**Kick-off: six-legged walking robot for the locomotion laboratory**

The laboratory studies how legged machines leave flat ground. It needs an untethered six-legged walking robot that steps from asphalt onto a concrete step, with always at least three feet on the ground. We build one this year.

Targets:

- Step height: 120 mm.
- Payload: 1 kg of instruments, strapped on top of the body at its middle.
- Mass: 10 kg with batteries, without payload, so that one person can carry it.
- Width when standing: 800 mm at most, to fit the laboratory's trolley.
- Each foot can be placed forward, sideways and in height, independently of the others. Every driven leg joint reaches 50 degrees a second under its working load.
- Supply: 12.8 V nominal, to suit our chargers. Run time is 45 minutes at a mean draw of 100 W.
- If power fails or is cut, the robot stays standing with its payload.
- A stop control on the robot can be struck with the palm. Releasing it must not start any motion.
- The controller knows every joint's angle at switch-on, without a homing move, and reads the load on each foot up to that of the worst stance.
- A small camera looks out from at least 500 mm above the ground, and a radio aerial stands clear of the body.
- A complete leg can be taken off and refitted with hand tools.

It works outdoors in dry weather, among dust and grit. Only trained staff handle it, and they can clean it after each outing. The body's length is free.

Processes and suppliers are open. The workshop will make one set of parts, so think about what repeats across six legs.

# The design

**What the legs must carry**

I plan for 12.3 kg and not the 10 kg asked, because eighteen drives are heavy. With payload that is 13.3 kg, or 130 N. On a tripod, one side has a single foot, which takes half if all three stand equally far out: 65 N. That is the load case for foot, lift joint and swing shaft.

**Decisions**

1. **A rigid spine, not a jointed body.** A driven hinge at the middle hips would help the front up a step. But the two front legs alone, 2.2 kg at 395 mm, ask 8.5 N m of it, before any battery. Pitching the whole body by 13° with the legs does the same and needs no extra drive.

2. **Tubes, not a tray.** A 1.5 mm aluminium tray of 830 x 190 mm weighs 0.64 kg and twists easily. Two 20 x 20 x 1.5 spine tubes and a 15 mm keel weigh 0.33 kg. They join three hip carriers, 395 mm apart. Each gap holds a board stack and a battery pack.

3. **Three joints to a leg: swing, lift, knee.** Fewer can't place a foot freely. The thigh is 100 mm and the shin 220 mm. In the worst standing leg the foot is 127 mm out from the lift axis, so the lift bears 65 N x 0.127 m = 8.3 N m. The leg's own weight and the axis's tilt bring this to an estimated 6.9. A 150 mm thigh would raise it to about 11 N m and could bring the standing width to 811 mm.

4. **A cranked thigh.** Links hang on one side of their joints. A straight thigh would put the foot 32 mm off the swing axis's plane. The crank brings that to 5 mm.

5. **Swing and lift by spur gears and a brake, knee by a worm.**

| Joint | Needs | Drive gives | Speed |
|---|---|---|---|
| Swing | 65 N x sin 13° x 0.157 m = 2.3 N m | 11 mN m x 150 x 0.70 x 3 x 0.95 = 3.3 N m | 67°/s |
| Lift | 8.3 N m | 22 mN m x 190 x 0.70 x 3 x 0.95 = 8.3 N m | 63°/s |
| Knee | about 46 N x 0.108 m = 5.0 N m | 22 mN m x 28 x 0.80 x 30 x 0.39 = 5.8 N m | 60°/s |

   The knee's worst case is the rear right leg, whose shin is folded under the body. A worm with a 4.3° lead locks by itself at a friction of 0.11, and the gear motor's drag helps it when freshly greased, so the knee gets no brake. The same worm drive at the lift would give 5.8 N m, too little. There I use 17:51 spur gears and a spring-applied brake worth 0.03 x 570 = 17 N m. The swing has the same gears, and without a brake only drag through 450:1 would hold it on a slope. So it gets the same brake, worth 0.03 x 450 = 13.5 N m.

6. **Hardened gear teeth.** At the lift's 12 N m peak the teeth carry 588 N over 8 mm of face. Contact pressure is 190 x 2.5 x √(588 / (8 x 13.6) x 4/3), about 1,270 MPa. That calls for case-hardened 16MnCr5; bronze is out. The pinion's far end runs in a bush, which spares the gearhead most of the tooth load.

7. **One joint output, eighteen times.** Every joint is a fork of 40 x 40 x 3 tube with two sealed bearings, 37 mm apart, and a flanged 10 mm shaft in 7075. The swing shaft bends most: 65 N x 0.157 m = 10.2 N m, or about 280 N on each bearing, with 65 N of thrust on the lower one, and 104 MPa in the shaft. An 8 mm shaft would see 200 MPa. Both figures are before the keyway, which starts 2 mm from the lower bearing; fatigue there has to be worked out before release.

8. **A sprung foot that weighs.** A rigid foot with a switch reports contact, not load. Here a plunger slides 12 mm against a 6 N/mm spring, and a linear potentiometer reads it. The range is 4 to 76 N, so 65 N uses 10 mm. The silicone dome is moulded round a pierced aluminium insert, so rubber runs through the holes and can't peel off.

9. **Angles read at the output.** A potentiometer's spindle sits in the end of each joint shaft, so posture is known at switch-on. Steel pins stop each joint 3° beyond its working range.

10. **Two packs.** Four LiFePO4 cells make 12.8 V. One pack holds 77 Wh, which is 46 minutes at 100 W with no reserve. Two hold 154 Wh.

11. **Stopping.** A 30 mm button stands on a post over the rear hips, its top 20 mm above the motors. The post is 60 mm long, because the swing motors are tall with their brakes: 50 mm would leave the button only 10 mm above them. It opens both motor relays and cuts the brake coils without the firmware; the brakes close in 20 ms. After release, a relay closes only once its own reset button has been pressed.

12. **Wiring.** Each leg has its own board with three current-limited motor bridges. Its loom is tied to the lift motor and then to a stack carrier or the keel, so the board's plugs carry no pull. The logic supply, stop loop and ground of both packs meet at a terminal strip on the keel. Camera and aerial stand on a 12 mm mast, which also carries the payload plate.

**Making one robot with six legs**

- Hip carriers, hip brackets, knee housings: milled from square tube. The tube holds its size only to 0.3 mm, so motor seats are cut square to the bores, and a shim of 0.1 to 0.9 mm is picked for each shaft.
- Thighs: 5 mm 6061 plate, laser-cut, bent at an inside radius of 19 mm across the rolling direction, then drilled in a jig so that the bend can't shift the holes.
- Spine, keel, shins, mast: sawn tube, all but the mast drilled.
- Spine blocks, shin heads, lanterns, slide housings, payload clamp: milled 6061.
- Shafts, plungers, sleeves: turned.
- Spur gears: turned, hobbed, hardened, ground.
- Carriers, frames, brackets and payload plate of sheet: laser-cut 5052, bent where needed.
- Feet: silicone poured in a printed two-part mould, since one robot doesn't justify a steel one.
- Bought: gear motors, worm sets, bearings, bushes, couplings, potentiometers, cells, processor modules, switches, camera, aerial, fasteners.

**Assembly and service**

1. Press far bearings and bushes into the forks. Press the near bearing onto each shaft.
2. Bond and pin the pinions, fit the motors, slide the wheels in, press the stop pins.
3. Screw each knee housing to its thigh. Build the worm cartridge and screw it into the housing, then slide the worm wheel in.
4. Build the lower legs, then each leg from its swing shaft outward.
5. Join carriers and spine with screws and epoxy; add keel and terminal strip.
6. Plug each leg into its carrier from below; fit shim, circlip, set screws and sensor. It comes off the same way, once its leads are untied and unplugged. For the middle right leg the payload plate comes off first, since it covers that leg's cable ties.
7. Fit mast with payload clamp, switches, packs and boards. Lay and tie the harness. Screw the payload plate on last, since it covers boards.
8. Grease the teeth, zero the sensors, try stop, brakes and reset.

**Check against the brief**

- Step, 120 mm: the robot can stand with its front feet 133 mm up. The gait lifts three feet at a time and keeps three down. The climb itself is to be tested.
- Payload, 1 kg: to be tested. It is strapped to a 2 mm plate with slots for two 25 mm straps. The middle swing motors leave only 63 mm between them, and the processor stands taller still, so the plate is clamped to the mast above both. Its seat is 75 x 104 mm, with its middle 52 mm ahead of the middle hips, because the mast is in the way; whether that is near enough to the middle is for the laboratory to say. The load hangs 70 mm off the mast: 9.8 N x 0.070 m = 0.7 N m, or 8 MPa in the tube. In the standing pose the lift has only about 1% to spare on the plain sum, and the gear covers can use that up. So the controller also needs a stance with no foot over 110 mm out from its lift axis, which cuts the sum to 65 N x 0.110 m = 7.2 N m. It isn't in the model yet, and tipping in it must still be checked.
- Mass, 10 kg: **missed**. Body 5.1 kg plus six legs at 1.11 kg is 11.8 kg, and the harness adds about 0.5. The drives leave no cheap cure, so we ask the laboratory, and release waits for its answer: may one person carry 12.3 kg, plus the gear covers?
- Standing width, 800 mm: met, 713 mm at the worst swing angle.
- Free foot placement: met, with three driven joints to a leg. At some corners of their ranges a shin would fold into the body, so the controller must bar these; the limits for that have still to be worked out.
- Joint speed, 50°/s: met at the swing, 67°/s at 3.3 N m against 2.3 needed, and at the knee, 60°/s at 5.8 against 5.0. Not shown at the lift: it turns at 63°/s under 8.3 N m, with that same 1% to spare. It needs the 110 mm stance, and a speed test in it with the gear covers on.
- Supply and run time: met, 12.8 V and 1.5 hours at 100 W. The real draw is to be tested.
- Standing without power: met at the lift, with 17 N m of brake against the 8.3 needed, and at the swing, with 13.5 N m against the 2.3 needed. Both brakes are on the same stop loop. The knees' worms are to be tested when freshly greased; if one creeps, the knee motors need brakes too.
- Stop and no restart: provided for; to be tested.
- Angles at switch-on: met, since each sensor's 300° track covers the widest range, the lift's 135°.
- Foot load: the range, 4 to 76 N, covers the worst stance. But the sensor reads only the force along the shin, with the bushes' friction in it, so its accuracy is to be tested. Below 4 N a foot reads nothing.
- Camera, 500 mm: met, lens 580 mm up in the climbing stance. It looks to the rear. The aerial stands clear on the mast.
- Leg exchange: met, with hex keys, circlip pliers, a mallet for the bearing's tight seat and a cutter for the cable ties, which are renewed.
- Dust and grit: **missed** at the gears and the circuit boards. Bearings are sealed, but gears run open. They need brushing and greasing after each outing, and hands must stay clear while drives are on. Each fork needs a removable cover over its gears; its clearance to the moving links has to be worked out. The circuit boards stand open as well, and need a cover or a protective coating.
- The leg boards' peak currents are still to be tested.

The gear covers and the boards' protection must be added before release. The model that follows doesn't have them yet.

design.py (build123d, millimetres) builds the pieces and their assembly, and ends with product, the parts list, where each made piece names the folder of its shop programs. Its other words: bodies: what moves as one, the first standing still; joins: how the copies of a body hold; joints: a tree, each at 0 in the pose drawn; stops: copies that meet at the end of a range; couples: gears, screws, belts and cables; springs: their two ends; cables: drawn only; order: each copy with the way it comes from, and how far; show: about six seconds of the product at work; yearly: how many are made in a year; spec: the ratings, loads, sizes and flows of such a product; drives: what moves each axis; tools: tool points with their payload; balances: it walks, flies, swims or balances. Part 1 of 4:

FILE: design.py
"""Six-legged step-climbing walker: three driven joints and a sprung foot to a leg."""

import functools
import math
from collections import defaultdict, namedtuple

from build123d import *


# Body: x forward, y to the left, z up from the middle of the middle hip carrier.
BODY_PITCH, BODY_HEIGHT = 13, 291
HIP_SPACING, HIP_Y = 395, 75
STATIONS = {"rear": -1, "middle": 0, "front": 1}
SIDES = {"right": -1, "left": 1}

# Legs: swing is positive forward, lift upward, and the knee's bend is counted from straight.
HIP_LINK, THIGH, SHIN = 30, 100, 220
KNEE_SETBACK = 30  # the thigh is cranked to the rear, which brings the foot under the swing axis
RANGES = {"swing": (-33, 57), "lift": (-60, 75), "knee": (10, 144)}  # the lift motors of a pair would meet at a swing of -38
OVERRUN = 3  # from the controller's limit to the stop pin
SWING_MIDDLE, LIFT_MIDDLE = sum(RANGES["swing"]) / 2, sum(RANGES["lift"]) / 2
STEP = 133
STANCE = {  # swing, lift, bend of the knee, height of the sole
    ("rear", "right"): (-13, 17, 141, 0),
    ("rear", "left"): (35, 27, 120, 0),
    ("middle", "right"): (-14, -14, 69, 0),
    ("middle", "left"): (-17, -13, 69, 0),
    ("front", "right"): (4, 7, 96, STEP),
    ("front", "left"): (24, 6, 105, STEP),
}

# Holes for screws, and the 118 degree point of a drill
CLEAR = {3: 3.4, 4: 4.5}
HEAD_WAY = {3: 6.5, 4: 7.5}
POINT = 0.3
LEAD_IN, SHAFT_CHAMFER, GEAR_FILLET = 0.3, 0.4, 0.5

# Fork of square tube, which houses each joint: z is the joint's axis, x points to the open end.
BOX, BOX_WALL = 40, 3
OUTSIDE, INSIDE = BOX / 2, BOX / 2 - BOX_WALL
SPOT_FACE_D, SPOT_FACE = 33, 0.3  # the motors' seats are cut square to the bores
MOTOR_FACE = OUTSIDE - SPOT_FACE
EAR_END, EAR_WIDTH, EAR_CORNER, EAR_BLEND = 20, 28, 6, 4
SPUR_ROOT, KNEE_ROOT = 14.5, 13.5  # the side walls end so far behind the axis
HIP_BACK, KNEE_BACK = 45, 42
HIP_WINDOW, WINDOW_CORNER = 26, 4
CARRIER_WINDOW, CARRIER_WINDOW_PITCH = (32, 21), 28.5
CARRIER_SLOT, CARRIER_SLOT_AT = (24, 8), 25.5  # in top and bottom, between spine and motor
WORM_NOTCH, WORM_NOTCH_AT, WORM_NOTCH_CORNER = 32.6, 19.5, 3.5
KNEE_WINDOW, KNEE_WINDOW_AT = (18, 14), 29

# Ball bearings; race is the inner ring's outside
Bearing = namedtuple("Bearing", "bore outside width flange race")
JOINT_BEARING, SMALL_BEARING, THRUST_BEARING = Bearing(10, 19, 5, 21, 12.6), Bearing(4, 11, 4, 12.5, 6), Bearing(6, 17, 9, 17, 8.8)
BEARING_FLANGE, RACEWAY, RACEWAY_WIDTH, RING_GAP = 1, 0.4, 2, 0.05
JOINT_SEAT, THRUST_SEAT, SMALL_SEAT = JOINT_BEARING.outside - 0.005, THRUST_BEARING.outside - 0.005, SMALL_BEARING.outside - 0.012  # K7, K7, N7
K5, H6 = 0.004, -0.005  # a shaft is tight only under the bearing that goes onto it first
BEARING_FACE = OUTSIDE + BEARING_FLANGE
SHIM, SHIM_WIDTH = 0.5, 1  # picked from 0.1 to 0.9 at assembly, since the tube holds its size only to 0.3

# Parallel keys to DIN 6885 A; floor and roof of their keyways are counted from the axis
Key = namedtuple("Key", "width length floor roof")
JOINT_KEY, SWING_KEY, WORM_KEY = Key(3, 20, 3.2, 6.4), Key(3, 12, 3.2, 6.4), Key(2, 10, 1.8, 4)

# Joint shaft
SHAFT_D, JOURNAL_D = JOINT_BEARING.bore + H6, JOINT_BEARING.bore + K5
SHAFT_END, SHOULDER_D, SHOULDER = 23.5, 12, 1
FLANGE_D, FLANGE_T, FLANGE_PCD, SCALLOP_D, SCALLOP_AT = 30, 5, 22, 12, 14.5
FLANGE_FACE = BEARING_FACE + SHOULDER + FLANGE_T
PILOT_D, PILOT_PLAY, PILOT, PILOT_HOLLOW_D, PILOT_HOLLOW = 12, 0.04, 2.5, 8, 4
GROOVE_D, GROOVE, GROOVE_AT = 9.6, 1.1, BEARING_FACE + SHIM  # DIN 471, 10 x 1
SOCKET_D, SOCKET_DEPTH, SOCKET_DRILL = 6.02, 12.5, 5.8  # takes a 6 mm shaft with a flat
SOCKET_SCREW_AT, SOCKET_SCREW_ANGLE = 13, 45  # bears on the flat of the sensor's shaft, and so clocks its track
DOWEL, DOWEL_HOLE, DOWEL_SLIP = (3, 10), 2.98, 3.1  # ISO 2338
STOP_PIN, STOP_PIN_HOLE, STOP_PIN_SLIP = (4, BOX), 3.98, 4.02  # ISO 8734, borne by both ears

# Spur pair of swing and lift
PRESSURE_ANGLE = 20
SPUR_MODULE, PINION_TEETH, WHEEL_TEETH, SHIFT, SPUR_BACKLASH = 0.8, 17, 51, 0.3, 0.05
SPUR_CENTRES = SPUR_MODULE * (PINION_TEETH + WHEEL_TEETH) / 2
SPUR_RATIO = WHEEL_TEETH / PINION_TEETH
WHEEL_AT, WHEEL_FACE, WHEEL_WEB, WHEEL_RIM_D = -14, {"swing": 5, "lift": 8}, 2, 34
HUB_D, HUB_BORE, HUB_END, HUB_SCREW_AT = 16, 10.01, {"swing": -2, "lift": 6, "knee": 6}, {"swing": -5, "lift": -1, "knee": -10}
STOP_RADIUS, STOP_SLOT = 13.5, 4.4
WEB_HOLE, WEB_HOLE_RADIUS, WEB_HOLE_ANGLES = 6, 12.5, (108, 144, 180, 216, 252)
PINION_AT, PINION_FACE, PINION_END, PINION_SOCKET, PINION_DRILLED = -14.5, 9, 17, 14, 28
PINION_NECK_D, PINION_HUB_D, PINION_HUB_AT = 10.5, 12, 5  # the hob runs out in the neck
PINION_BORE, PINION_DRILL = 8.02, 7.8  # bonded on the gearhead's shaft with retaining compound: 3.2 MPa at the lift's peak
PINION_PIN, PINION_PIN_AT, PIN_WALL, PIN_SLOT = (3, 12), 10, 0.6, 0.36  # ISO 8752, across hub and shaft: it shears at 25 N m, for a peak of 4.2
PINION_JOURNAL_D = 5.94  # the play in its bush takes up the gearhead's run-out
SET_SCREW = (3, 4)  # ISO 4026

# Each wheel stands between its bearings' inner rings, on a spacer and under a sleeve
BEARING_INSIDE = BEARING_FACE - JOINT_BEARING.width
SLEEVE_D, SLEEVE_BORE, END_PLAY = 12, 10.1, 0.05  # the sleeve is faced to this play at assembly
WHEEL_SPACER = BEARING_INSIDE + WHEEL_AT
SLEEVES = {joint: BEARING_INSIDE - END_PLAY - end for joint, end in HUB_END.items()}
KEY_AT = WHEEL_AT + JOINT_KEY.length / 2

# Worm set of the knee
WORM_MODULE, WORM_WHEEL_TEETH, WORM_PITCH_D, WORM_BACKLASH = 1.25, 30, 16.5, 0.18
WORM_LEAD, WORM_TIP_D, WORM_ROOT_D = math.pi * WORM_MODULE, WORM_PITCH_D + 2 * WORM_MODULE, WORM_PITCH_D - 2.5 * WORM_MODULE
WORM_CENTRES = (WORM_PITCH_D + WORM_MODULE * WORM_WHEEL_TEETH) / 2
WORM_LENGTH, WORM_BORE = 16, 6.01
WORM_WHEEL_D, WORM_WHEEL_FACE, WORM_WHEEL_RIM_D, WORM_WHEEL_WEB, WORM_WHEEL_HOLE, WORM_WHEEL_HOLES = 41, 12, 30, 2.5, 6, 8

# Worm shaft: z runs from the worm's middle to the motor. A nut clamps worm, spacer and thrust bearing to the collar; the far end floats
WORM_SHAFT_D, WORM_JOURNAL_D, WORM_TAIL_D = THRUST_BEARING.bore + H6, THRUST_BEARING.bore + K5, SMALL_BEARING.bore + H6
WORM_TAIL_AT, THRUST_AT, WORM_COLLAR_D, WORM_SHAFT_END, WORM_SHAFT_FLAT = -14, 14, 8, 30, 5
COUPLING_D, COUPLING, COUPLING_AT, COUPLING_SCREWS = 14, 20, 24, (3.5, 16.5)
LANTERN, LANTERN_LENGTH, LANTERN_CORNER, LANTERN_WINDOW, LANTERN_WINDOW_AT = 26, 27, 3.5, (12, 19), 15
LANTERN_SEAT, LANTERN_SPIGOT, LANTERN_FLOOR, LANTERN_NECK_D = 20, 8, 5, 15
LANTERN_BEARING_AT, LANTERN_GROOVE_D = THRUST_AT - MOTOR_FACE, 17.8  # DIN 472, 17 x 1

# Planetary gear motors with encoders
MOTOR_D, MOTOR_BOSS_D, MOTOR_BOSS, MOTOR_PCD, MOTOR_THREAD = 32, 16, 2, 26, 6
REGISTER_PLAY = 0.03
MOTOR_SEAT = MOTOR_BOSS_D + REGISTER_PLAY
MOTOR_SHAFT_D, MOTOR_SHAFT, MOTOR_FLAT, MOTOR_FLAT_LENGTH = 6, 16, 2.5, 12
MOTOR_SHAFTS = {"swing": (8, 6), "lift": (8, 6), "knee": (MOTOR_SHAFT_D, 12)}  # diameter, and depth in the gearhead
GEARHEAD = {"swing": 36, "lift": 36, "knee": 27}
CAN = {"swing": 34, "lift": 38, "knee": 38}
ENCODER_D, ENCODER, MOTOR_PLUG, KNEE_PLUG_AT = 30, 12, (5, 14, 3), 8
ENCODER_BOSS, ENCODER_SCREW_D, ENCODER_SCREW, ENCODER_SCREW_ANGLE = 1.5, 3.5, 1.2, 130
BRAKE_D, BRAKE, BRAKE_ENCODER_D, BRAKE_ENCODER = 30, 12, 18, 7  # on the swing and lift motors

# Angle sensor and its bracket
POT_D, POT_DEPTH, POT_BUSH_D, POT_BUSH, POT_SHAFT_D, POT_SHAFT, POT_NUT = 16.5, 8.5, 7, 7, 6, 20, 10
POT_FLAT, POT_FLAT_LENGTH = 1.5, 10  # it faces the socket in the middle of the 300 degree track
POT_TAB_AT, POT_SOCKET_AT = 7.8, 2.5
POT_SOCKET, POT_PLUG, POT_REACH = (4.8, 7.9, 14), (3.8, 6.8), 16  # JST PH, three poles, keyed
POT_HOLE, POT_TAB_HOLE = 7.3, 3
BRACKET_T, BRACKET_BEND, BRACKET_HEIGHT, BRACKET_WIDTH = 1, 1, 11.5, 14
BRACKET_WEB_AT, BRACKET_LEG, BRACKET_SCREWS = 11, 7, ((16, -9.5), (16, 9.5))
TONGUE, TONGUE_WIDTH, TONGUE_NECK, TONGUE_NOTCH, SENSOR_TIE_AT = 28, 8, 5, 3, 24  # the sensor's lead is tied to it

# Thigh: a plate, cranked across its rolling direction
THIGH_T, THIGH_EDGES, THIGH_EYE_D, THIGH_BEND, CRANK_AT, CRANK_ANGLE = 5, (-7, 20), 32, 19, 23, 45
CRANK_RISE = FLANGE_FACE + KNEE_SETBACK - OUTSIDE
CRANK_RUN = CRANK_RISE / math.tan(math.radians(CRANK_ANGLE))
PAD_HALF, PAD_TOP, PAD_START, PAD_RELIEF_D, PAD_CORNER, PAD_BLEND = 18, 12, 25, 32, 1.5, 7
PAD_SCREWS = [(along, below) for along in (-12.5, 12.5) for below in (23.5, 37)]
PAD_DOWELS = [(along, 30) for along, _ in PAD_SCREWS[::2]]

# Shin
SHIN_TUBE, SHIN_WALL, SHIN_START, SHIN_END = (20, 10), 1, 24, 184
SPIGOT_PLAY = 0.3  # in the raw bore of a tube
HEAD_T, HEAD_ROOT, HEAD_BLEND, HEEL_WIDTH, HEEL_END, TANG = 5, 16, 8, 6.2, 27, 36
SHIN_OFFSET = 15  # from the flange to the middle of the tube
TANG_WIDTH, TANG_T = (size - 2 * SHIN_WALL - SPIGOT_PLAY for size in SHIN_TUBE)
HEAD_HEIGHT = SHIN_OFFSET + SHIN_TUBE[1] / 2 - SHIN_WALL
TANG_SCREWS, TANG_WINDOW = (29, 55), (18, 12.5)
KNEE_PIN, KNEE_PIN_HOLE = (5, 10), 4.98  # ISO 2338
KNEE_STOP_RADIUS = 25  # the head's root meets the pin at one end of the range, its heel at the other
KNEE_STOP_ANGLE = RANGES["knee"][1] + OVERRUN + math.degrees(math.asin((TANG_WIDTH + KNEE_PIN[0]) / 2 / KNEE_STOP_RADIUS))

# Foot slide: z runs up the shin from the housing's lower face
SLIDE_HEIGHT, SLIDE_WIDTH, SLIDE_BACK, SLIDE_FRONT, SLIDE_CORNER, SLIDE_NOSE = 52, 18, 12, 9, 3, 6
SLIDE_PAD, SLIDE_SCREWS, TRAVEL = 11, (22, 44), 12
SPRING_BORE, SPRING_ROOF, STEM_BUSH_D, STEM_BUSH, STEM_BUSH_FLANGE = 13, 47, 8, 6, 12
BUSH_D, BUSH, WIPER_D, WIPER = 14, 10, 15, 2
WIPER_BORE = 9.3  # as cut: the felt presses on the plunger
PLUNGER_D, STEM_D, SLIDE_PLAY, STEM_END = 10, 6, 0.08, 56
PLUNGER_OUT = TRAVEL  # the stroke ends with the housing on the flange of the foot's insert
COLLAR_D, COLLAR_AT, SPRING_SEAT = 12, 17.5, 19
GUIDE_SCREW, GUIDE_SCREW_AT, DOG_D, DOG, DOG_TIP = 8, 15, 2.5, 2, 3.5  # ISO 4028
GUIDE_GROOVE, GUIDE_FLOOR = (TRAVEL + DOG_D + 0.5, DOG_D + 0.1), 3.2
GUIDE_GROOVE_AT = GUIDE_SCREW_AT + (DOG_D - GUIDE_GROOVE[0]) / 2
SPRING_D, SPRING_WIRE, SPRING_COILS, SPRING_FREE = 12, 1.4, 5.5, 28.7  # 6 N/mm, from 4 N at touch-down to 76 N, beyond a tripod's lone foot
SPRING_FITTED = SPRING_ROOF - SPRING_SEAT
FOOT_RADIUS, FOOT_HEIGHT, FOOT_RIM = 27, 22, 3
INSERT_FLANGE_D, INSERT_STEM_D, INSERT_D, INSERT_T, INSERT_DEPTH, INSERT_FILLET, STUD_D, STUD = 20, 10, 38, 1.5, 7.5, 1, 6, 10
INSERT_HOLE, INSERT_HOLES, INSERT_PCD = 8, 6, 25  # the silicone runs through them
STUD_RELIEF_D, STUD_RELIEF, STUD_CHAMFER = 4.6, 2, 0.7
FOOT_THREAD, FOOT_DRILLED, STEM_THREAD, STEM_DRILLED = 12, 14, 8, 10
SLIDE_AT = SHIN - FOOT_HEIGHT - PLUNGER_OUT
SENSOR_AT, SENSOR, SENSOR_WIDTH, SENSOR_FRONT, SENSOR_SCREWS = 70, 28, 12, 4, (76, 92)
SENSOR_ROD, SENSOR_ROD_IN = 32, 6

# Spine and keel
SPINE, SPINE_WALL = 20, 1.5
SPINE_LENGTH, SPINE_TOP = HIP_SPACING - BOX, OUTSIDE + SPINE
BLOCK_T, BLOCK_CORNER, BLOCK_SCREWS, BLOCK_WAIST = 6, 5, (26, 30), 14
SPIGOT, SPIGOT_LENGTH, SPIGOT_SCREWS, SPIGOT_RELIEF = SPINE - 2 * SPINE_WALL - SPIGOT_PLAY, 25, (27, 39), 5
SPIGOT_HOLLOW_D, SPIGOT_HOLLOW, SPIGOT_HOLLOW_AT = 10, 24, 12
BLOCK_HEIGHT, RIB_TAIL = SPINE + 0.5, 6
RIB_SCREWS, RIB_HOLE, RIB_HOLE_AT, RIB_DOWELS = (0, 12), 12, -11, ((14.5, 5.5), (-3, -5.5))
KEEL, KEEL_WALL, KEEL_Z, KEEL_LENGTH = 15, 1, -97, 2 * HIP_SPACING + 20
POST_D, POST_THREAD, POST_DRILLED = 8, 9, 12
POST = -OUTSIDE - KEEL_Z - KEEL / 2
SHEET, SHEET_BEND, SHEET_CORNER = 1.5, 1.5, 3

# Board stacks
BOARD, BOARD_T, BOARD_HOLE, BOARD_SCREWS = (130, 100), 1.6, 3.2, (120, 90)
STACK_AT, STACK_BOLTS, STACK_ARM = 100, (-40, 40), 11
STACK_WINDOW = (68, 12)  # over the spine
STANDOFF_FLATS, STANDOFF_STUD, STANDOFF_THREAD = 5.5, 6, 6
DECK_DROP, DECK_RISE, DECK_GAP, MODULE_RISE, PANEL_RISE = 30, 8, 50, 12, 60
MODULE, MODULE_Y, MODULE_SCREWS = (68, 22, 22), -9, (-28, 28)
LEG_PLUGS = {"swing sensor": -46, "lift sensor": -36, "knee sensor": -26, "foot sensor": -16, "swing motor": 0, "lift motor": 22, "knee motor": 44}  # x on the left edge
END_PLUGS, PLUG_HEIGHT = {"supply": -29, "bus in": 20, "bus out": 32}, 3  # y on the front edge

# Battery packs: z is counted from the spine's top
PACK_AT, PACK_RISE = 285, {"rear": 0, "middle": 6}
CELL_D, CELL, CELL_CAP_D, CELL_CAP = 32.2, 70.5, 18, 0.25  # size 32700 in its sleeve, to 0.3 each way
CELL_Y, CELL_Z = 33, (0, 42)
CELL_RING = (32, 18.5, CELL_CAP)  # fish paper on each end, level with the cap, so that no strap can reach the can's rim
CELL_PAD, CELL_PAD_FITTED = (32, 26, 1.5), 1  # firm foam, which grips the cell and takes up its scatter in length
HOLDER_T, HOLDER_D, HOLDER_POCKET_D, HOLDER_POCKET, HOLDER_HOLE = 7, 38, 32.8, 4.25, CELL_PAD[1]
HOLDER_AT = CELL / 2 + CELL_PAD_FITTED - HOLDER_POCKET + HOLDER_T
BRIDGE_Z, BRIDGE_SCREW_Y, BRIDGE_THREAD, BRIDGE_DRILLED = (41, 56), 14, 9, 11
STRAP, STRAP_T, STRAP_WAY = (10, 54), 0.3, 12
CELL_TAB_FOOT, CELL_TAB, CELL_TAB_BEND = 7, 6, 0.5
ROD_Y, ROD_Z, ROD, PACK_SPACER = 46, sum(CELL_Z) / 2, 135, 20
FRAME_AT = HOLDER_AT + PACK_SPACER
FRAME_WIDTH, FRAME_Z, FRAME_BAR, FRAME_TAB, FRAME_BOLT_AT, FRAME_BOLT_Y = 104, (-30, 56), 6, 17, 11, 5
FRAME_NOTCH, FRAME_TAB_WIDTH, FRAME_POST = SPINE + 0.6, 17.6, 34
FRAME_HOLE, FRAME_HOLE_AT = 14, 43  # over the protector
FRAME_SLOT = 5  # takes up the pack's scatter in length
POWER_BOARD, POWER_BOARD_RISE, PROTECTOR = (104, 46), 3, (4, 32, 26)
POWER_BOARD_Z = BRIDGE_Z[1] + POWER_BOARD_RISE
POWER_PLUGS = {"battery": (-46, 0), "deck 0": (26, -12.5), "deck 1": (15.5, -12.5), "deck 2": (5, -12.5)}  # upright
CONTROL_PLUGS = {"processor": -24, "link": -8, "main switch": 6, "stop button": 15}  # x on the left edge

# Terminal strip and tilt sensor on the keel
PLATE_X, PLATE_Z, PLATE_BOLTS = (190, 360), (-134, KEEL_Z + KEEL / 2), (238, 354)
PLATE_WINDOW, KEEL_WINDOW = (92, 16), (100, 7)  # behind the strip, and behind its terminals
STRIP, STRIP_AT, STRIP_RIB, STRIP_POLES, STRIP_PITCH, STRIP_SCREWS = (112, 28, 6), (297, -120), 16, 8, 12, (-52, 52)
TAB, TAB_AT, RECEPTACLE_D, RECEPTACLE = (6.3, 8, 0.8), 11, 8.4, 20  # DIN 46244
TILT_SENSOR, TILT_AT, TILT_SCREWS = (40, 20, 34), (211, -123, 13.5), ((-14, 0), (14, 0))  # the middle of its base: along the body, up, and out from the keel
SHELF, SHELF_RELIEF = (42, 24), 2  # level, so that the sensor's two axes read pitch and roll

# Switches over the rear hips
BUTTON_AT, BUTTON_D, BUTTON_HEAD_D, BUTTON_HEAD, BUTTON_RISE, BUTTON_TRAVEL = (-19, 0), 16, 30, 14, 27, 4  # a palm meets it before the motors
BUTTON_COLLAR_D, BUTTON_COLLAR, BUTTON_THREAD, BUTTON_NUT, BUTTON_DEPTH, BUTTON_TAB, BUTTON_TABS = 20, 5, 9.5, (-6, -2), 28, 6, (8.8, 13.3)
TOGGLE_AT, TOGGLE_D, TOGGLE_BUSH, TOGGLE_CASE, TOGGLE_LUG, TOGGLE_PIVOT, TOGGLE_THROW = (20, -20), 6, 9, (13.2, 12.2, 9.7), 4.2, 6.9, 25
PANEL_T, PANEL_MARGIN, PANEL_POST, PANEL_POST_WALL = 3, 7, (20, 10), 1

# Mast
MAST_D, MAST_WALL, MAST_X, MAST_TOP = 12, 1, -18, 440
MAST_FOOT = OUTSIDE + BLOCK_HEIGHT
CLAMP_WIDTH, CLAMP_D, CLAMP_END, CLAMP_SCREW_AT, CLAMP_SLIT, CLAMP_CORNER = 16, 20, 18, 12, 1.5, 2
SOCKET_HEIGHT, SOCKET_FOOT = 25, 6
PAYLOAD_Z, PAYLOAD_START, PAYLOAD_PLATE, PAYLOAD_T = 142, -6, (96, 120), 2  # over swing motors and processor, and clear of the mast's cables
PAYLOAD_AT, PAYLOAD_SLOT, PAYLOAD_SLOTS = 52, (30, 4), (36, 108)  # for two 25 mm straps, ahead of the plate's screws
CAMERA_ARM, CAMERA_ARM_T, CAMERA_ARM_Z, CAMERA_ARM_WEB = 88, 10, 260, 3
CAMERA_TROUGH = 12  # open below, but for the camera's seat
CAMERA_D, CAMERA, CAMERA_STEM_D, CAMERA_STEM = 15, 42, 8, 28
CROSS_CLAMP_T, CROSS_CLAMP_Z, AERIAL_TURN, AERIAL_ROD_Y = 16, 411, -22, -13
AERIAL_ROD_D, AERIAL_ROD_WALL, AERIAL_ROD_BORE, AERIAL_ROD = 8, 1.5, 8.1, (-38, 38)
FITTING_D, FITTING_AT, FITTING, FITTING_T, AERIAL_AT = 14, 18, 24, 9, 78
AERIAL_STUD_D, AERIAL_BASE_D, AERIAL_BASE, AERIAL, AERIAL_TIP_D, AERIAL_TIP, BOOT_D, BOOT = 6, 12, 28, 76, 8, 24, 13, 26
CAP_D, CAP, CAP_PLUG, RING_D, RING, RING_Z, RING_BORE = 16, 12, 10, 21, 6, 210, 12.2
CAP_PLUG_D, CAP_CHAMFER, CAP_HOLLOW_D, CAP_HOLLOW = MAST_D - 2 * MAST_WALL - 0.2, 0.8, 7, 18

# Harness: where the looms lie against what they are tied to
MOTOR_CABLE, SENSOR_CABLE, BUS_CABLE, SUPPLY_CABLE, PACK_WIRE, LINK_WIRE, BALANCE_WIRE = 4.2, 2, 3, 4.4, 2.8, 2.3, 1.4
LOOM_D, FLUX_RING_D, TIE_WIDTH, TIE_T = 12, MOTOR_D + 1, 2.5, 1
LIFT_TIE_AT, THIGH_TIE_AT, KNEE_TIE_AT, SHIN_TIE_AT, KEEL_TIES, FRONT_TIE_AT = 86, 69, 184, 67, (-110, 60, 120), 364
LOOM_Y, LOOM_Z, CROSSING_AT = BOARD[1] / 2 + 24, SHEET + LOOM_D / 2, -72.5  # from the stack carrier: beside the boards, on a lug, behind the boards
LUG_BAR, LUG_SLOT = 7, (2.5, 4)
LUGS = [(Pos(CROSSING_AT, -37), 15), (Pos(CROSSING_AT, 37), 15), (Pos(-BOARD_SCREWS[0] / 2, LOOM_Y) * Rot(0, 0, -90), 30)]  # place, with y along the loom, and length
FRONT_LOOM = (LOOM_D / 2, (KEEL + LOOM_D) / 2)
KEEL_LOOM, KEEL_LINK, KEEL_BUS = (11.5, 13), (-8.5, 10.5), (-9.2, 5.8)  # y, z from the keel's middle

UP = (Align.CENTER, Align.CENTER, Align.MIN)
DOWN = (Align.CENTER, Align.CENTER, Align.MAX)
FLIP, TO_X, TO_Y = Rot(180, 0, 0), Rot(0, 90, 0), Rot(-90, 0, 0)


# ---------------------------------------------------------------- features


def polar(radius, degrees):
    return radius * math.cos(math.radians(degrees)), radius * math.sin(math.radians(degrees))


def bolt_circle(pcd, turn=0):
    return [polar(pcd / 2, turn + angle) for angle in (45, 135, 225, 315)]


def boss(d, z0, z1, mode=Mode.ADD):
    """A round from z0 to z1 at each of the current locations."""
    with Locations((0, 0, min(z0, z1))):
        Cylinder(d / 2, abs(z1 - z0), align=UP, mode=mode)


def bore(d, z0, z1):
    boss(d, z0, z1, Mode.SUBTRACT)


def seat(d, depth):
    """A bore down from the current locations, with its lead-in."""
    bore(d, -depth, 0)
    Cone(d / 2, d / 2 + LEAD_IN, LEAD_IN, align=DOWN, mode=Mode.SUBTRACT)


def blind_hole(d, depth, drill_d, drilled):
    """A tapped or reamed hole down from the current locations, with the drill's point under it."""
    bore(d, -depth, 0)
    bore(drill_d, -drilled, 0)
    with Locations((0, 0, -drilled)):
        Cone(0, drill_d / 2, POINT * drill_d, align=DOWN, mode=Mode.SUBTRACT)


def cross_hole(d, z):
    with Locations((0, 0, z)):
        Cylinder(d / 2, BOX, rotation=(0, 90, 0), mode=Mode.SUBTRACT)


def key_outline(length, width, floor, z=0):
    """A round-ended key or groove along z, on the +x side of a shaft."""
    with BuildSketch(Plane.YZ.offset(floor)) as outline:
        with Locations((0, z)):
            SlotOverall(length, width, rotation=90)
    return outline.sketch


def hub_keyway(key):
    Box(key.roof, key.width, BOX, align=(Align.MIN, Align.CENTER, Align.CENTER), mode=Mode.SUBTRACT)


def flat(offset, end, length):
    """A flat on the +x side of a small shaft, down from its end."""
    with Locations((offset, 0, end)):
        Box(MOTOR_SHAFT_D, MOTOR_SHAFT_D, length, align=(Align.MIN, Align.CENTER, Align.MAX), mode=Mode.SUBTRACT)


def rims(builder, *places):
    """The circular edges about z at each (diameter, height)."""
    circles = builder.edges().filter_by(GeomType.CIRCLE)
    return [e for e in circles if any(abs(2 * e.radius - d) < 1e-3 and (e.arc_center - Vector(0, 0, z)).length < 1e-3 for d, z in places)]


def tube_section(width, height, wall, x=0):
    with BuildSketch(Plane.YZ.offset(x)) as section:
        Rectangle(width, height)
        Rectangle(width - 2 * wall, height - 2 * wall, mode=Mode.SUBTRACT)
    return section.sketch


def bent_section(middle, thickness, radius):
    """The edge of a bent strip in the xz plane, from the corners of its middle line."""
    with BuildSketch(Plane.XZ) as section:
        with BuildLine():
            FilletPolyline(*middle, radius=radius + thickness / 2)
        trace(line_width=thickness)
    return section.sketch


def tip_diameter(module, teeth, shift=0):
    return module * (teeth + 2 + 2 * shift)


def gear_outline(module, teeth, shift, backlash, z, turn=0, outside=None):
    """Involute teeth at height z; the first one points along x. A worm wheel's are topped at its outside diameter."""
    pressure = math.radians(PRESSURE_ANGLE)
    pitch, tip = module * teeth / 2, tip_diameter(module, teeth, shift) / 2
    base, root = pitch * math.cos(pressure), tip - 2.25 * module
    thickness = module * (math.pi / 2 + 2 * shift * math.tan(pressure)) - backlash

    def half_tooth(radius):
        roll = math.acos(min(base / radius, 1))
        return math.degrees(thickness / 2 / pitch + math.tan(pressure) - pressure - math.tan(roll) + roll)

    start, tip = (root, min(tip, outside / 2)) if outside else (max(base, root), tip)
    radii = (start, 0.55 * start + 0.45 * tip, tip)
    with BuildSketch(Plane.XY.offset(z)) as outline:
        with BuildLine():
            for tooth in range(teeth):
                middle, step = turn + 360 * tooth / teeth, 360 / teeth
                for flank in (-1, 1):
                    ThreePointArc(*[polar(r, middle + flank * half_tooth(r)) for r in radii])
                    if start > root:
                        Line(*[polar(r, middle + flank * half_tooth(base)) for r in (root, base)])
                ThreePointArc(*[polar(tip, middle + k * half_tooth(tip)) for k in (-1, 0, 1)])
                ThreePointArc(*[polar(root, middle + a) for a in (half_tooth(start), step / 2, step - half_tooth(start))])
        make_face()
    return outline.sketch


# ---------------------------------------------------------------- joint housings


@functools.cache
def fork(back, root):
    """Square tube, cut back to two ears that carry the joint's bearings."""
    with BuildPart() as tube:
        extrude(tube_section(BOX, BOX, BOX_WALL, -back), amount=back + EAR_END)
        with BuildSketch() as plan:
            with Locations((-back, 0)):
                Rectangle(back - root, BOX, align=(Align.MIN, Align.CENTER))
                Rectangle(back + EAR_END, EAR_WIDTH, align=(Align.MIN, Align.CENTER))
            fillet(plan.vertices().group_by(Axis.X)[1].sort_by(Axis.Y)[1:3], EAR_BLEND)
            fillet(plan.vertices().group_by(Axis.X)[-1], EAR_CORNER)
        extrude(amount=BOX, both=True, mode=Mode.INTERSECT)
        with Locations(Pos(0, 0, OUTSIDE), FLIP * Pos(0, 0, OUTSIDE)):
            seat(JOINT_SEAT, BOX_WALL)
        with Locations(*BRACKET_SCREWS):
            bore(3, INSIDE, OUTSIDE)
    return tube.part


@functools.cache
def spur_fork(back):
    with BuildPart() as housing:
        add(fork(back, SPUR_ROOT))
        with Locations((-SPUR_CENTRES, 0)):
            bore(SPOT_FACE_D, MOTOR_FACE, OUTSIDE)
            with Locations(Pos(0, 0, MOTOR_FACE)):
                seat(MOTOR_SEAT, BOX_WALL)
            with Locations(FLIP * Pos(0, 0, OUTSIDE)):
                seat(STEM_BUSH_D, BOX_WALL)
            with Locations(*bolt_circle(MOTOR_PCD)):
                bore(CLEAR[3], INSIDE, OUTSIDE)
                bore(HEAD_WAY[3], -OUTSIDE, -INSIDE)  # the motor's screws go in through these
        with Locations((STOP_RADIUS, 0)):
            bore(STOP_PIN_HOLE, -OUTSIDE, -INSIDE)
            bore(STOP_PIN_SLIP, INSIDE, OUTSIDE)
    return housing.part


def make_hip_carrier():
    with BuildPart() as carrier:
        with PolarLocations(HIP_Y, 2):
            add(spur_fork(HIP_Y))
        with BuildSketch(Plane.XZ):
            with GridLocations(CARRIER_WINDOW_PITCH, 0, 4, 1):
                SlotOverall(*CARRIER_WINDOW, rotation=90)
        extrude(amount=BOX, both=True, mode=Mode.SUBTRACT)
        with BuildSketch():
            with GridLocations(2 * CARRIER_SLOT_AT, 0, 2, 1):
                SlotOverall(*CARRIER_SLOT, rotation=90)
        extrude(amount=BOX, both=True, mode=Mode.SUBTRACT)
        with GridLocations(BLOCK_SCREWS[1], BLOCK_SCREWS[0], 2, 2):
            bore(CLEAR[4], INSIDE, OUTSIDE)
            bore(HEAD_WAY[4], -OUTSIDE, -INSIDE)
        with Locations(*[(y, -x) for x, y in RIB_DOWELS]):
            bore(DOWEL_HOLE, INSIDE, OUTSIDE)
        bore(CLEAR[4], -OUTSIDE, -INSIDE)  # keel post
        bore(HEAD_WAY[4], INSIDE, OUTSIDE)
    return carrier.part


@functools.cache
def make_left_hip_bracket():
    with BuildPart() as bracket:
        add(spur_fork(HIP_BACK))
        with Locations(Pos(-HIP_LINK, -OUTSIDE, 0) * Rot(90, 0, 0)):
            seat(PILOT_D, BOX_WALL)
            with Locations(*bolt_circle(FLANGE_PCD, SWING_MIDDLE)):
                bore(CLEAR[4], -BOX_WALL, 0)
        with BuildSketch(Plane.XZ):
            with Locations((-HIP_LINK, 0)):
                RectangleRounded(HIP_WINDOW, HIP_WINDOW, WINDOW_CORNER)  # for the flange's screws
        extrude(amount=-OUTSIDE, mode=Mode.SUBTRACT)
    return bracket.part


def make_right_hip_bracket():
    return mirror(make_left_hip_bracket(), Plane.XZ)


@functools.cache
def make_left_knee_housing():
    with BuildPart() as housing:
        add(fork(KNEE_BACK, KNEE_ROOT))
        split(bisect_by=Plane.ZX.offset(MOTOR_FACE), keep=Keep.BOTTOM)
        with Locations(Pos(-WORM_CENTRES, 0, 0) * TO_Y):
            with Locations(Pos(0, 0, MOTOR_FACE)):
                seat(LANTERN_SEAT, BOX_WALL)
            with Locations(FLIP * Pos(0, 0, OUTSIDE)):
                seat(SMALL_SEAT, BOX_WALL)
            with Locations(*bolt_circle(MOTOR_PCD)):
                bore(CLEAR[3], INSIDE, OUTSIDE)
                bore(HEAD_WAY[3], -OUTSIDE, -INSIDE)
        with Locations(*[(-below, along) for along, below in PAD_SCREWS]):
            bore(CLEAR[4], -OUTSIDE, -INSIDE)
        with Locations(*[(-below, along) for along, below in PAD_DOWELS]):
            bore(DOWEL_SLIP, -OUTSIDE, -INSIDE)
        with BuildSketch():
            with Locations((-WORM_NOTCH_AT, 0)):
                RectangleRounded(BOX, WORM_NOTCH, WORM_NOTCH_CORNER, align=(Align.MAX, Align.CENTER))
        extrude(amount=OUTSIDE, mode=Mode.SUBTRACT)
        with BuildSketch():
            Rectangle(EAR_END, BOX, align=(Align.MIN, Align.CENTER))
            Circle(EAR_WIDTH / 2, mode=Mode.SUBTRACT)  # the ear behind the shin is round
            with Locations((-KNEE_WINDOW_AT, 0)):
                SlotOverall(*KNEE_WINDOW)
        extrude(amount=-OUTSIDE, mode=Mode.SUBTRACT)
    return housing.part


def make_right_knee_housing():
    return mirror(make_left_knee_housing(), Plane.XZ)


def make_motor_lantern():
    """Its spigot holds the worm's thrust bearing, and centres it in the knee housing."""
    with BuildPart() as lantern:
        with BuildSketch():
            RectangleRounded(LANTERN, LANTERN, LANTERN_CORNER)
        extrude(amount=LANTERN_LENGTH)
        boss(LANTERN_SEAT - REGISTER_PLAY, -LANTERN_SPIGOT, 0)
        chamfer(rims(lantern, (LANTERN_SEAT - REGISTER_PLAY, -LANTERN_SPIGOT)), LEAD_IN)
        with Locations((0, 0, LANTERN_LENGTH)):
            seat(MOTOR_SEAT, LANTERN_LENGTH - LANTERN_FLOOR)
        with Locations(FLIP * Pos(0, 0, LANTERN_SPIGOT)):
            seat(THRUST_SEAT, LANTERN_SPIGOT + LANTERN_BEARING_AT + THRUST_BEARING.width)
        bore(LANTERN_NECK_D, 0, LANTERN_FLOOR)
        bore(LANTERN_GROOVE_D, LANTERN_BEARING_AT - GROOVE, LANTERN_BEARING_AT)
        with Locations(*bolt_circle(MOTOR_PCD)):
            bore(CLEAR[3], 0, LANTERN_LENGTH)
        for side in (Plane.XZ, Plane.YZ):
            with BuildSketch(side):
                with Locations((0, LANTERN_WINDOW_AT)):
                    RectangleRounded(*LANTERN_WINDOW, WINDOW_CORNER + 0.5)
            extrude(amount=LANTERN, both=True, mode=Mode.SUBTRACT)
    return lantern.part


def make_sensor_bracket():
    """Stands on two legs, with a tongue between them for the lead's tie."""
    low, high, root = BRACKET_T / 2, BRACKET_HEIGHT - BRACKET_T / 2, BRACKET_WEB_AT - 3 * BRACKET_T
    foot, spread = BRACKET_SCREWS[1]
    leg = bent_section([(foot, low), (BRACKET_WEB_AT, low), (BRACKET_WEB_AT, high), (root, high)], BRACKET_T, BRACKET_BEND)
    side = [polar(BRACKET_WIDTH / 2, 120), (root, spread + BRACKET_LEG / 2)]
    with BuildPart() as bracket:
        with BuildSketch(Plane.XY.offset(BRACKET_HEIGHT)):
            Circle(BRACKET_WIDTH / 2)
            Polygon(*[(x, -y) for x, y in side], *reversed(side), align=None)
            RectangleRounded(TONGUE, TONGUE_WIDTH, BRACKET_T, align=(Align.MIN, Align.CENTER))
            with Locations(*[(SENSOR_TIE_AT, edge * TONGUE_WIDTH / 2) for edge in (-1, 1)]):
                Rectangle(TONGUE_NOTCH, TONGUE_WIDTH - TONGUE_NECK, mode=Mode.SUBTRACT)
            Circle(POT_HOLE / 2, mode=Mode.SUBTRACT)
            with Locations((POT_TAB_AT, 0)):
                Circle(POT_TAB_HOLE / 2, mode=Mode.SUBTRACT)
        extrude(amount=-BRACKET_T)
        for _, y in BRACKET_SCREWS:
            extrude(Pos(0, y) * leg, amount=BRACKET_LEG / 2, both=True)
        with Locations(*BRACKET_SCREWS):
            boss(BRACKET_LEG, 0, BRACKET_T)
            bore(CLEAR[3], 0, BRACKET_T)
    return bracket.part


# ---------------------------------------------------------------- shafts and gears


def make_joint_shaft():
    with BuildPart() as shaft:
        boss(SHAFT_D, -BEARING_FACE, SHAFT_END)
        boss(JOURNAL_D, -BEARING_FACE, JOINT_BEARING.width - BEARING_FACE)
        boss(SHOULDER_D, -FLANGE_FACE, -BEARING_FACE)
        boss(FLANGE_D, -FLANGE_FACE, FLANGE_T - FLANGE_FACE)
        boss(PILOT_D - PILOT_PLAY, -FLANGE_FACE - PILOT, -FLANGE_FACE)
        chamfer(rims(shaft, (SHAFT_D, SHAFT_END), (PILOT_D - PILOT_PLAY, -FLANGE_FACE - PILOT)), SHAFT_CHAMFER)
        chamfer(rims(shaft, (FLANGE_D, -FLANGE_FACE), (FLANGE_D, FLANGE_T - FLANGE_FACE)), LEAD_IN)
        with BuildSketch(Plane.XY.offset(GROOVE_AT)):
            Circle(SHAFT_D / 2)
            Circle(GROOVE_D / 2, mode=Mode.SUBTRACT)
        extrude(amount=GROOVE, mode=Mode.SUBTRACT)
        with Locations((0, 0, SHAFT_END)):
            blind_hole(SOCKET_D, SOCKET_DEPTH, SOCKET_DRILL, SOCKET_DEPTH + 1)
            seat(SOCKET_D, 1)
        with Locations(FLIP * Pos(0, 0, FLANGE_FACE + PILOT)):
            blind_hole(PILOT_HOLLOW_D, PILOT_HOLLOW, PILOT_HOLLOW_D, PILOT_HOLLOW)
        with Locations(*bolt_circle(FLANGE_PCD)):
            bore(4, -FLANGE_FACE, FLANGE_T - FLANGE_FACE)
        with PolarLocations(SCALLOP_AT, 4):
            bore(SCALLOP_D, -FLANGE_FACE, FLANGE_T - FLANGE_FACE)
        extrude(key_outline(JOINT_KEY.length, JOINT_KEY.width, JOINT_KEY.floor, KEY_AT), amount=JOINT_KEY.width, mode=Mode.SUBTRACT)
        with Locations(Pos(0, 0, SOCKET_SCREW_AT) * Rot(0, 0, SOCKET_SCREW_ANGLE) * TO_X):
            bore(3, 0, SHAFT_D)
    return shaft.part


def make_pinion():
    with BuildPart() as pinion:
        boss(PINION_HUB_D, PINION_HUB_AT, PINION_END)
        boss(PINION_NECK_D, PINION_AT, PINION_HUB_AT)
        boss(PINION_JOURNAL_D, -BEARING_FACE, PINION_AT)
        chamfer(rims(pinion, (PINION_HUB_D, PINION_END), (PINION_JOURNAL_D, -BEARING_FACE)), SHAFT_CHAMFER)
        extrude(gear_outline(SPUR_MODULE, PINION_TEETH, SHIFT, SPUR_BACKLASH, PINION_AT), amount=PINION_FACE)
        fillet(rims(pinion, (PINION_NECK_D, PINION_HUB_AT), (PINION_NECK_D, PINION_AT + PINION_FACE)), GEAR_FILLET)
        with Locations((0, 0, PINION_END)):
            blind_hole(PINION_BORE, PINION_SOCKET, PINION_DRILL, PINION_DRILLED)
            seat(PINION_BORE, 1)
        cross_hole(PINION_PIN[0], PINION_PIN_AT)
    return pinion.part


def make_wheel_spacer():
    with BuildPart() as spacer:
        boss(SLEEVE_D, 0, WHEEL_SPACER)
        with Locations((0, 0, WHEEL_SPACER)):
            seat(SLEEVE_BORE, WHEEL_SPACER)
    return spacer.part


def wheel_sleeve(joint):
    """Its end at z = 0 lies on the wheel's hub. The set screw of the sensor's shaft goes in through its side."""
    with BuildPart() as sleeve:
        boss(SLEEVE_D, 0, SLEEVES[joint])
        with Locations(FLIP):
            seat(SLEEVE_BORE, SLEEVES[joint])
        with Locations(Pos(0, 0, SOCKET_SCREW_AT - HUB_END[joint]) * TO_X):
            bore(CLEAR[3], 0, SLEEVE_D)
    return sleeve.part


def make_joint_sleeve():
    return wheel_sleeve("lift")


def make_swing_sleeve():
    return wheel_sleeve("swing")


def keyed_bore(wheel, joint):
    """A wheel's bore, with the keyway and, square to it, the hole for the set screw that keeps the key from knocking."""
    bore(HUB_BORE, WHEEL_AT, HUB_END[joint])
    chamfer(rims(wheel, (HUB_D, HUB_END[joint]), (HUB_BORE, HUB_END[joint]), (HUB_BORE, WHEEL_AT)), LEAD_IN)
    hub_keyway(JOINT_KEY)
    with Locations(Pos(0, 0, HUB_SCREW_AT[joint]) * TO_Y):
        bore(3, 0, HUB_D)


def spur_wheel(joint):
    """The arc slot runs over the stop pin."""
    half_turn = (RANGES[joint][1] - RANGES[joint][0]) / 2 + OVERRUN
    with BuildPart() as wheel:
        extrude(gear_outline(SPUR_MODULE, WHEEL_TEETH, -SHIFT, SPUR_BACKLASH, WHEEL_AT), amount=WHEEL_FACE[joint])
        bore(WHEEL_RIM_D, WHEEL_AT + WHEEL_WEB, HUB_END[joint])
        boss(HUB_D, WHEEL_AT, HUB_END[joint])
        fillet(rims(wheel, (HUB_D, WHEEL_AT + WHEEL_WEB), (WHEEL_RIM_D, WHEEL_AT + WHEEL_WEB)), GEAR_FILLET)
        keyed_bore(wheel, joint)
        with BuildSketch(Plane.XY.offset(WHEEL_AT)):
            with BuildLine(mode=Mode.PRIVATE) as way:
                CenterArc((0, 0), STOP_RADIUS, -half_turn, 2 * half_turn)
            SlotArc(way.edge(), STOP_SLOT)
            with Locations(*[polar(WEB_HOLE_RADIUS, angle) for angle in WEB_HOLE_ANGLES]):
                Circle(WEB_HOLE / 2)
        extrude(amount=WHEEL_WEB, mode=Mode.SUBTRACT)
    return wheel.part


def make_swing_wheel():
    return spur_wheel("swing")


def make_lift_wheel():
    return spur_wheel("lift")


def make_worm_wheel():
    """Throated: toward both faces the teeth rise and lean round the worm."""
    half, radius = WORM_WHEEL_FACE / 2, WORM_PITCH_D / 2
    with BuildPart() as wheel:
        loft([gear_outline(WORM_MODULE, WORM_WHEEL_TEETH, (math.hypot(radius, z) - radius) / WORM_MODULE, WORM_BACKLASH, z,
                           math.degrees(z / radius) / WORM_WHEEL_TEETH, WORM_WHEEL_D) for z in (-half, -half / 2, 0, half / 2, half)])
        for side in (-1, 1):
            bore(WORM_WHEEL_RIM_D, side * WORM_WHEEL_WEB / 2, side * half)
        with PolarLocations((HUB_D + WORM_WHEEL_RIM_D) / 4, WORM_WHEEL_HOLES, start_angle=180 / WORM_WHEEL_HOLES):
            bore(WORM_WHEEL_HOLE, -half, half)
        boss(HUB_D, WHEEL_AT, HUB_END["knee"])
        keyed_bore(wheel, "knee")
    return wheel.part


def worm_gap(radius):
    """The width of the worm's groove at that radius."""
    return WORM_LEAD / 2 + 2 * (radius - WORM_PITCH_D / 2) * math.tan(math.radians(PRESSURE_ANGLE))


def make_worm():
    tip, root = WORM_TIP_D / 2, WORM_ROOT_D / 2
    with BuildPart() as turn:
        with BuildLine() as path:
            Helix(WORM_LEAD, WORM_LEAD, WORM_PITCH_D / 2)
        with BuildSketch(Plane.XZ):
            Polygon(*[(r, side * worm_gap(r) / 2) for r, side in ((root, -1), (tip + 0.3, -1), (tip + 0.3, 1), (root, 1))], align=None)
        sweep(path=path.line, is_frenet=True)
    with BuildPart() as worm:
        boss(2 * tip, -WORM_LENGTH / 2, WORM_LENGTH / 2)
        turns = math.ceil(WORM_LENGTH / 2 / WORM_LEAD)
        for k in range(-turns, turns):
            with Locations((0, 0, k * WORM_LEAD)):
                add(turn.part, mode=Mode.SUBTRACT)
        bore(WORM_BORE, -WORM_LENGTH / 2, WORM_LENGTH / 2)
        hub_keyway(WORM_KEY)
    return worm.part


def make_worm_shaft():
    nut, collar = -WORM_LENGTH / 2, THRUST_AT + THRUST_BEARING.width
    with BuildPart() as shaft:
        boss(WORM_TAIL_D, -BEARING_FACE, WORM_TAIL_AT)
        boss(STUD_D, WORM_TAIL_AT, nut)
        boss(STUD_RELIEF_D, nut, nut + STUD_RELIEF)
        boss(WORM_SHAFT_D, nut + STUD_RELIEF, WORM_SHAFT_END)
        boss(WORM_JOURNAL_D, THRUST_AT, collar)
        boss(WORM_COLLAR_D, collar, COUPLING_AT)
        chamfer(rims(shaft, (WORM_TAIL_D, -BEARING_FACE), (WORM_SHAFT_D, WORM_SHAFT_END)), SHAFT_CHAMFER)
        chamfer(rims(shaft, (STUD_D, WORM_TAIL_AT)), STUD_CHAMFER)
        extrude(key_outline(WORM_KEY.length, WORM_KEY.width, WORM_KEY.floor), amount=WORM_KEY.width, mode=Mode.SUBTRACT)
        flat(MOTOR_FLAT, WORM_SHAFT_END, WORM_SHAFT_FLAT)
    return shaft.part


# ---------------------------------------------------------------- links


def thigh_plan(knee):
    """The thigh's outline, with the knee's axis at x = knee."""
    (top, bottom), eye = THIGH_EDGES, THIGH_EYE_D / 2
    with BuildSketch() as plan:
        Polygon((0, top), (knee, top), (knee, PAD_TOP), (knee + PAD_HALF, PAD_TOP), (knee + PAD_HALF, KNEE_BACK),
                (knee - PAD_HALF, KNEE_BACK), (knee - PAD_START, bottom), (eye, bottom), (0, eye), align=None)
        with Locations((knee, 0)):
            Circle(PAD_RELIEF_D / 2, mode=Mode.SUBTRACT)
        fillet(plan.vertices().filter_by(lambda v: v.X > knee - PAD_START + 1), PAD_CORNER)
        fillet(plan.vertices().sort_by_distance((knee - PAD_START, bottom))[0], PAD_BLEND)
        Circle(eye)
        with Locations((knee, KNEE_WINDOW_AT)):
            SlotOverall(*KNEE_WINDOW, rotation=90, mode=Mode.SUBTRACT)
    return plan.sketch

@functools.cache
def make_left_thigh():
    low, high = THIGH_T / 2, THIGH_T / 2 + CRANK_RISE
    with BuildPart() as thigh:
        corners = [(-BOX, low), (CRANK_AT, low), (CRANK_AT + CRANK_RUN, high), (THIGH + BOX, high)]
        extrude(bent_section(corners, THIGH_T, THIGH_BEND), amount=2 * BOX, both=True)
        extrude(thigh_plan(THIGH), amount=2 * BOX, both=True, mode=Mode.INTERSECT)
        with Locations((0, 0, THIGH_T)):
            seat(PILOT_D, THIGH_T)
        with Locations(*bolt_circle(FLANGE_PCD, LIFT_MIDDLE)):
            bore(CLEAR[4], 0, THIGH_T)
        with Locations((THIGH, 0, CRANK_RISE)):
            with Locations(*PAD_SCREWS):
                bore(4, 0, THIGH_T)
            with Locations(*PAD_DOWELS):
                bore(DOWEL_HOLE, 0, THIGH_T)
            with Locations(polar(KNEE_STOP_RADIUS, KNEE_STOP_ANGLE)):
                bore(KNEE_PIN_HOLE, 0, THIGH_T)
    return thigh.part


def make_right_thigh():
    return mirror(make_left_thigh(), Plane.XZ)


def make_shin_head():
    ahead = (Align.MIN, Align.CENTER, Align.MAX)
    with BuildPart() as head:
        with BuildSketch() as plan:
            Circle(FLANGE_D / 2)
            Rectangle(SHIN_START, TANG_WIDTH, align=(Align.MIN, Align.CENTER))
            Rectangle(HEEL_END, HEEL_WIDTH, align=(Align.MAX, Align.CENTER))
            fillet(plan.vertices().filter_by(lambda v: abs(math.hypot(v.X, v.Y) - FLANGE_D / 2) < 0.01 and abs(v.Y) > 1), HEAD_BLEND)
        extrude(amount=HEAD_T)
        with Locations((HEAD_ROOT, 0, HEAD_HEIGHT)):
            Box(SHIN_START - HEAD_ROOT, TANG_WIDTH, HEAD_HEIGHT, align=ahead)
            Box(SHIN_START + TANG - HEAD_ROOT, TANG_WIDTH, TANG_T, align=ahead)
        chamfer(head.edges().filter_by(Axis.Z).group_by(Axis.X)[-1], 1)
        with Locations(FLIP):
            seat(PILOT_D, HEAD_T)
        with Locations(*bolt_circle(FLANGE_PCD)):
            bore(CLEAR[4], 0, HEAD_T)
        with Locations(*[(x, 0) for x in TANG_SCREWS]):
            bore(3, 0, HEAD_HEIGHT)
        with BuildSketch():
            with Locations((sum(TANG_SCREWS) / 2, 0)):
                RectangleRounded(*TANG_WINDOW, WINDOW_CORNER)
        extrude(amount=HEAD_HEIGHT, mode=Mode.SUBTRACT)
    return head.part


def make_shin_tube():
    half = SHIN_TUBE[1] / 2
    with BuildPart() as tube:
        extrude(tube_section(*SHIN_TUBE, SHIN_WALL, SHIN_START), amount=SHIN_END - SHIN_START)
        with Locations(*[(x, 0) for x in TANG_SCREWS]):
            bore(CLEAR[3], 0, half)
        with Locations(*[(SLIDE_AT - z, 0) for z in SLIDE_SCREWS + SENSOR_SCREWS]):
            bore(HEAD_WAY[3], 0, half)
            bore(CLEAR[3], -half, 0)
    return tube.part


def make_slide_housing():
    """Closed all round: the shin tube covers the screws' holes."""
    side = [(SLIDE_FRONT, SLIDE_WIDTH / 2), (-SLIDE_CORNER, SLIDE_WIDTH / 2), (-SLIDE_BACK, SLIDE_PAD / 2)]
    with BuildPart() as housing:
        with BuildSketch() as plan:
            Polygon(*side, *[(x, -y) for x, y in reversed(side)], align=None)
            fillet(plan.vertices().filter_by(lambda v: v.X < 0), SLIDE_CORNER)
            fillet(plan.vertices().group_by(Axis.X)[-1], SLIDE_NOSE)
        extrude(amount=SLIDE_HEIGHT)
        bore(WIPER_D, 0, WIPER)
        bore(BUSH_D, 0, WIPER + BUSH)
        bore(SPRING_BORE, 0, SPRING_ROOF)
        with Locations((0, 0, SLIDE_HEIGHT)):
            seat(STEM_BUSH_D, SLIDE_HEIGHT)
        for d, heights in ((3, SLIDE_SCREWS), (4, [GUIDE_SCREW_AT])):
            with Locations(*[Pos(0, 0, z) * TO_X for z in heights]):
                bore(d, -SLIDE_BACK, 0)
    return housing.part


def make_plunger():
    with BuildPart() as plunger:
        boss(PLUNGER_D - SLIDE_PLAY, -PLUNGER_OUT, COLLAR_AT)
        boss(COLLAR_D, COLLAR_AT, SPRING_SEAT)
        boss(STEM_D - SLIDE_PLAY, SPRING_SEAT, STEM_END)
        chamfer(rims(plunger, (PLUNGER_D - SLIDE_PLAY, -PLUNGER_OUT), (STEM_D - SLIDE_PLAY, STEM_END)), SHAFT_CHAMFER)
        with Locations(FLIP * Pos(0, 0, PLUNGER_OUT)):
            blind_hole(STUD_D, FOOT_THREAD, STUD_D - 1, FOOT_DRILLED)
        with Locations((0, 0, STEM_END)):
            blind_hole(3, STEM_THREAD, 2.5, STEM_DRILLED)
        extrude(key_outline(*GUIDE_GROOVE, GUIDE_FLOOR, GUIDE_GROOVE_AT), amount=DOG, mode=Mode.SUBTRACT)
    return plunger.part


def make_foot_spring():
    with BuildPart() as spring:
        boss(SPRING_D, 0, SPRING_FITTED)
        bore(SPRING_D - 2 * SPRING_WIRE, 0, SPRING_FITTED)
    return spring.part


def make_wiper():
    with BuildPart() as wiper:
        boss(WIPER_D, 0, WIPER)
        bore(WIPER_BORE, 0, WIPER)
    return wiper.part


@functools.cache
def make_foot_insert():
    """A spool, primed for the silicone: its flange lies flush in the foot's top, and its pierced disc deep in the dome."""
    with BuildPart() as insert:
        boss(INSERT_D, -INSERT_DEPTH, INSERT_T - INSERT_DEPTH)
        with PolarLocations(INSERT_PCD / 2, INSERT_HOLES):
            bore(INSERT_HOLE, -INSERT_DEPTH, INSERT_T - INSERT_DEPTH)
        boss(INSERT_STEM_D, -INSERT_DEPTH, 0)
        boss(INSERT_FLANGE_D, -INSERT_T, 0)
        fillet(rims(insert, (INSERT_STEM_D, -INSERT_T), (INSERT_STEM_D, INSERT_T - INSERT_DEPTH)), INSERT_FILLET)
        boss(STUD_RELIEF_D, 0, STUD_RELIEF)
        boss(STUD_D, STUD_RELIEF, STUD)
        chamfer(rims(insert, (STUD_D, STUD)), STUD_CHAMFER)
    return insert.part


@functools.cache
def foot_dome():
    with BuildPart() as dome:
        with Locations((0, 0, FOOT_RADIUS - FOOT_HEIGHT)):
            Sphere(FOOT_RADIUS)
        split(bisect_by=Plane.XY, keep=Keep.BOTTOM)
        fillet(dome.faces().sort_by(Axis.Z)[-1].edges(), FOOT_RIM)
    return dome.part


def make_foot():
    with BuildPart() as foot:
        add(foot_dome())
        add(make_foot_insert(), mode=Mode.SUBTRACT)
    return foot.part


# ---------------------------------------------------------------- frame


def spine_block(ends):
    """Stands on a hip carrier, with a spigot for a spine tube toward each of the ends."""
    with BuildPart() as block:
        with BuildSketch():
            RectangleRounded(BOX, BOX, BLOCK_CORNER)
            with GridLocations(0, BOX, 1, 2):
                SlotOverall(BOX - SPINE, BLOCK_WAIST, rotation=90, mode=Mode.SUBTRACT)
            with Locations(*[(end * OUTSIDE, side * (SPIGOT + SPIGOT_RELIEF) / 2) for end in ends for side in (-1, 1)]):
                Circle(SPIGOT_RELIEF / 2, mode=Mode.SUBTRACT)
        extrude(amount=BLOCK_T)
        with Locations((OUTSIDE, 0)):
            Box(BOX if -1 in ends else OUTSIDE + RIB_TAIL, SPIGOT, BLOCK_HEIGHT, align=(Align.MAX, Align.CENTER, Align.MIN))
        for end in ends:
            with Locations((end * (OUTSIDE + SPIGOT_LENGTH / 2), 0, SPINE_WALL)):
                Box(SPIGOT_LENGTH, SPIGOT, SPIGOT, align=UP)
            chamfer(block.edges().filter_by(Axis.Z).group_by(Axis.X)[-1 if end > 0 else 0], 1)
            with Locations(*[(end * x, 0) for x in SPIGOT_SCREWS]):
                bore(4, 0, BLOCK_HEIGHT)
            with Locations(Pos(end * (OUTSIDE + SPIGOT_LENGTH), 0, SPIGOT_HOLLOW_AT) * Rot(0, end * 90, 0)):
                blind_hole(SPIGOT_HOLLOW_D, SPIGOT_HOLLOW, SPIGOT_HOLLOW_D, SPIGOT_HOLLOW)
        with GridLocations(*BLOCK_SCREWS, 2, 2):
            bore(4, 0, BLOCK_T)
        with Locations(*[(x, 0) for x in RIB_SCREWS]):
            bore(3, 0, BLOCK_HEIGHT)
        with Locations(*RIB_DOWELS):
            bore(DOWEL_SLIP, 0, BLOCK_HEIGHT)
        with Locations((RIB_HOLE_AT, 0)):
            bore(RIB_HOLE, 0, BLOCK_HEIGHT)
    return block.part


def make_spine_end():
    return spine_block((1,))


def make_centre_coupling():
    return spine_block((-1, 1))


def spine_bolts():
    """Where the stack and the pack are bolted, counted from the hips behind them."""
    frames = [(PACK_AT + end * (FRAME_AT - FRAME_BOLT_AT), side * FRAME_BOLT_Y) for end in (-1, 1) for side in (-1, 1)]
    return [(STACK_AT + x, 0) for x in STACK_BOLTS], frames


def spine_screws():
    return [*SPIGOT_SCREWS, *[HIP_SPACING - x for x in SPIGOT_SCREWS]]
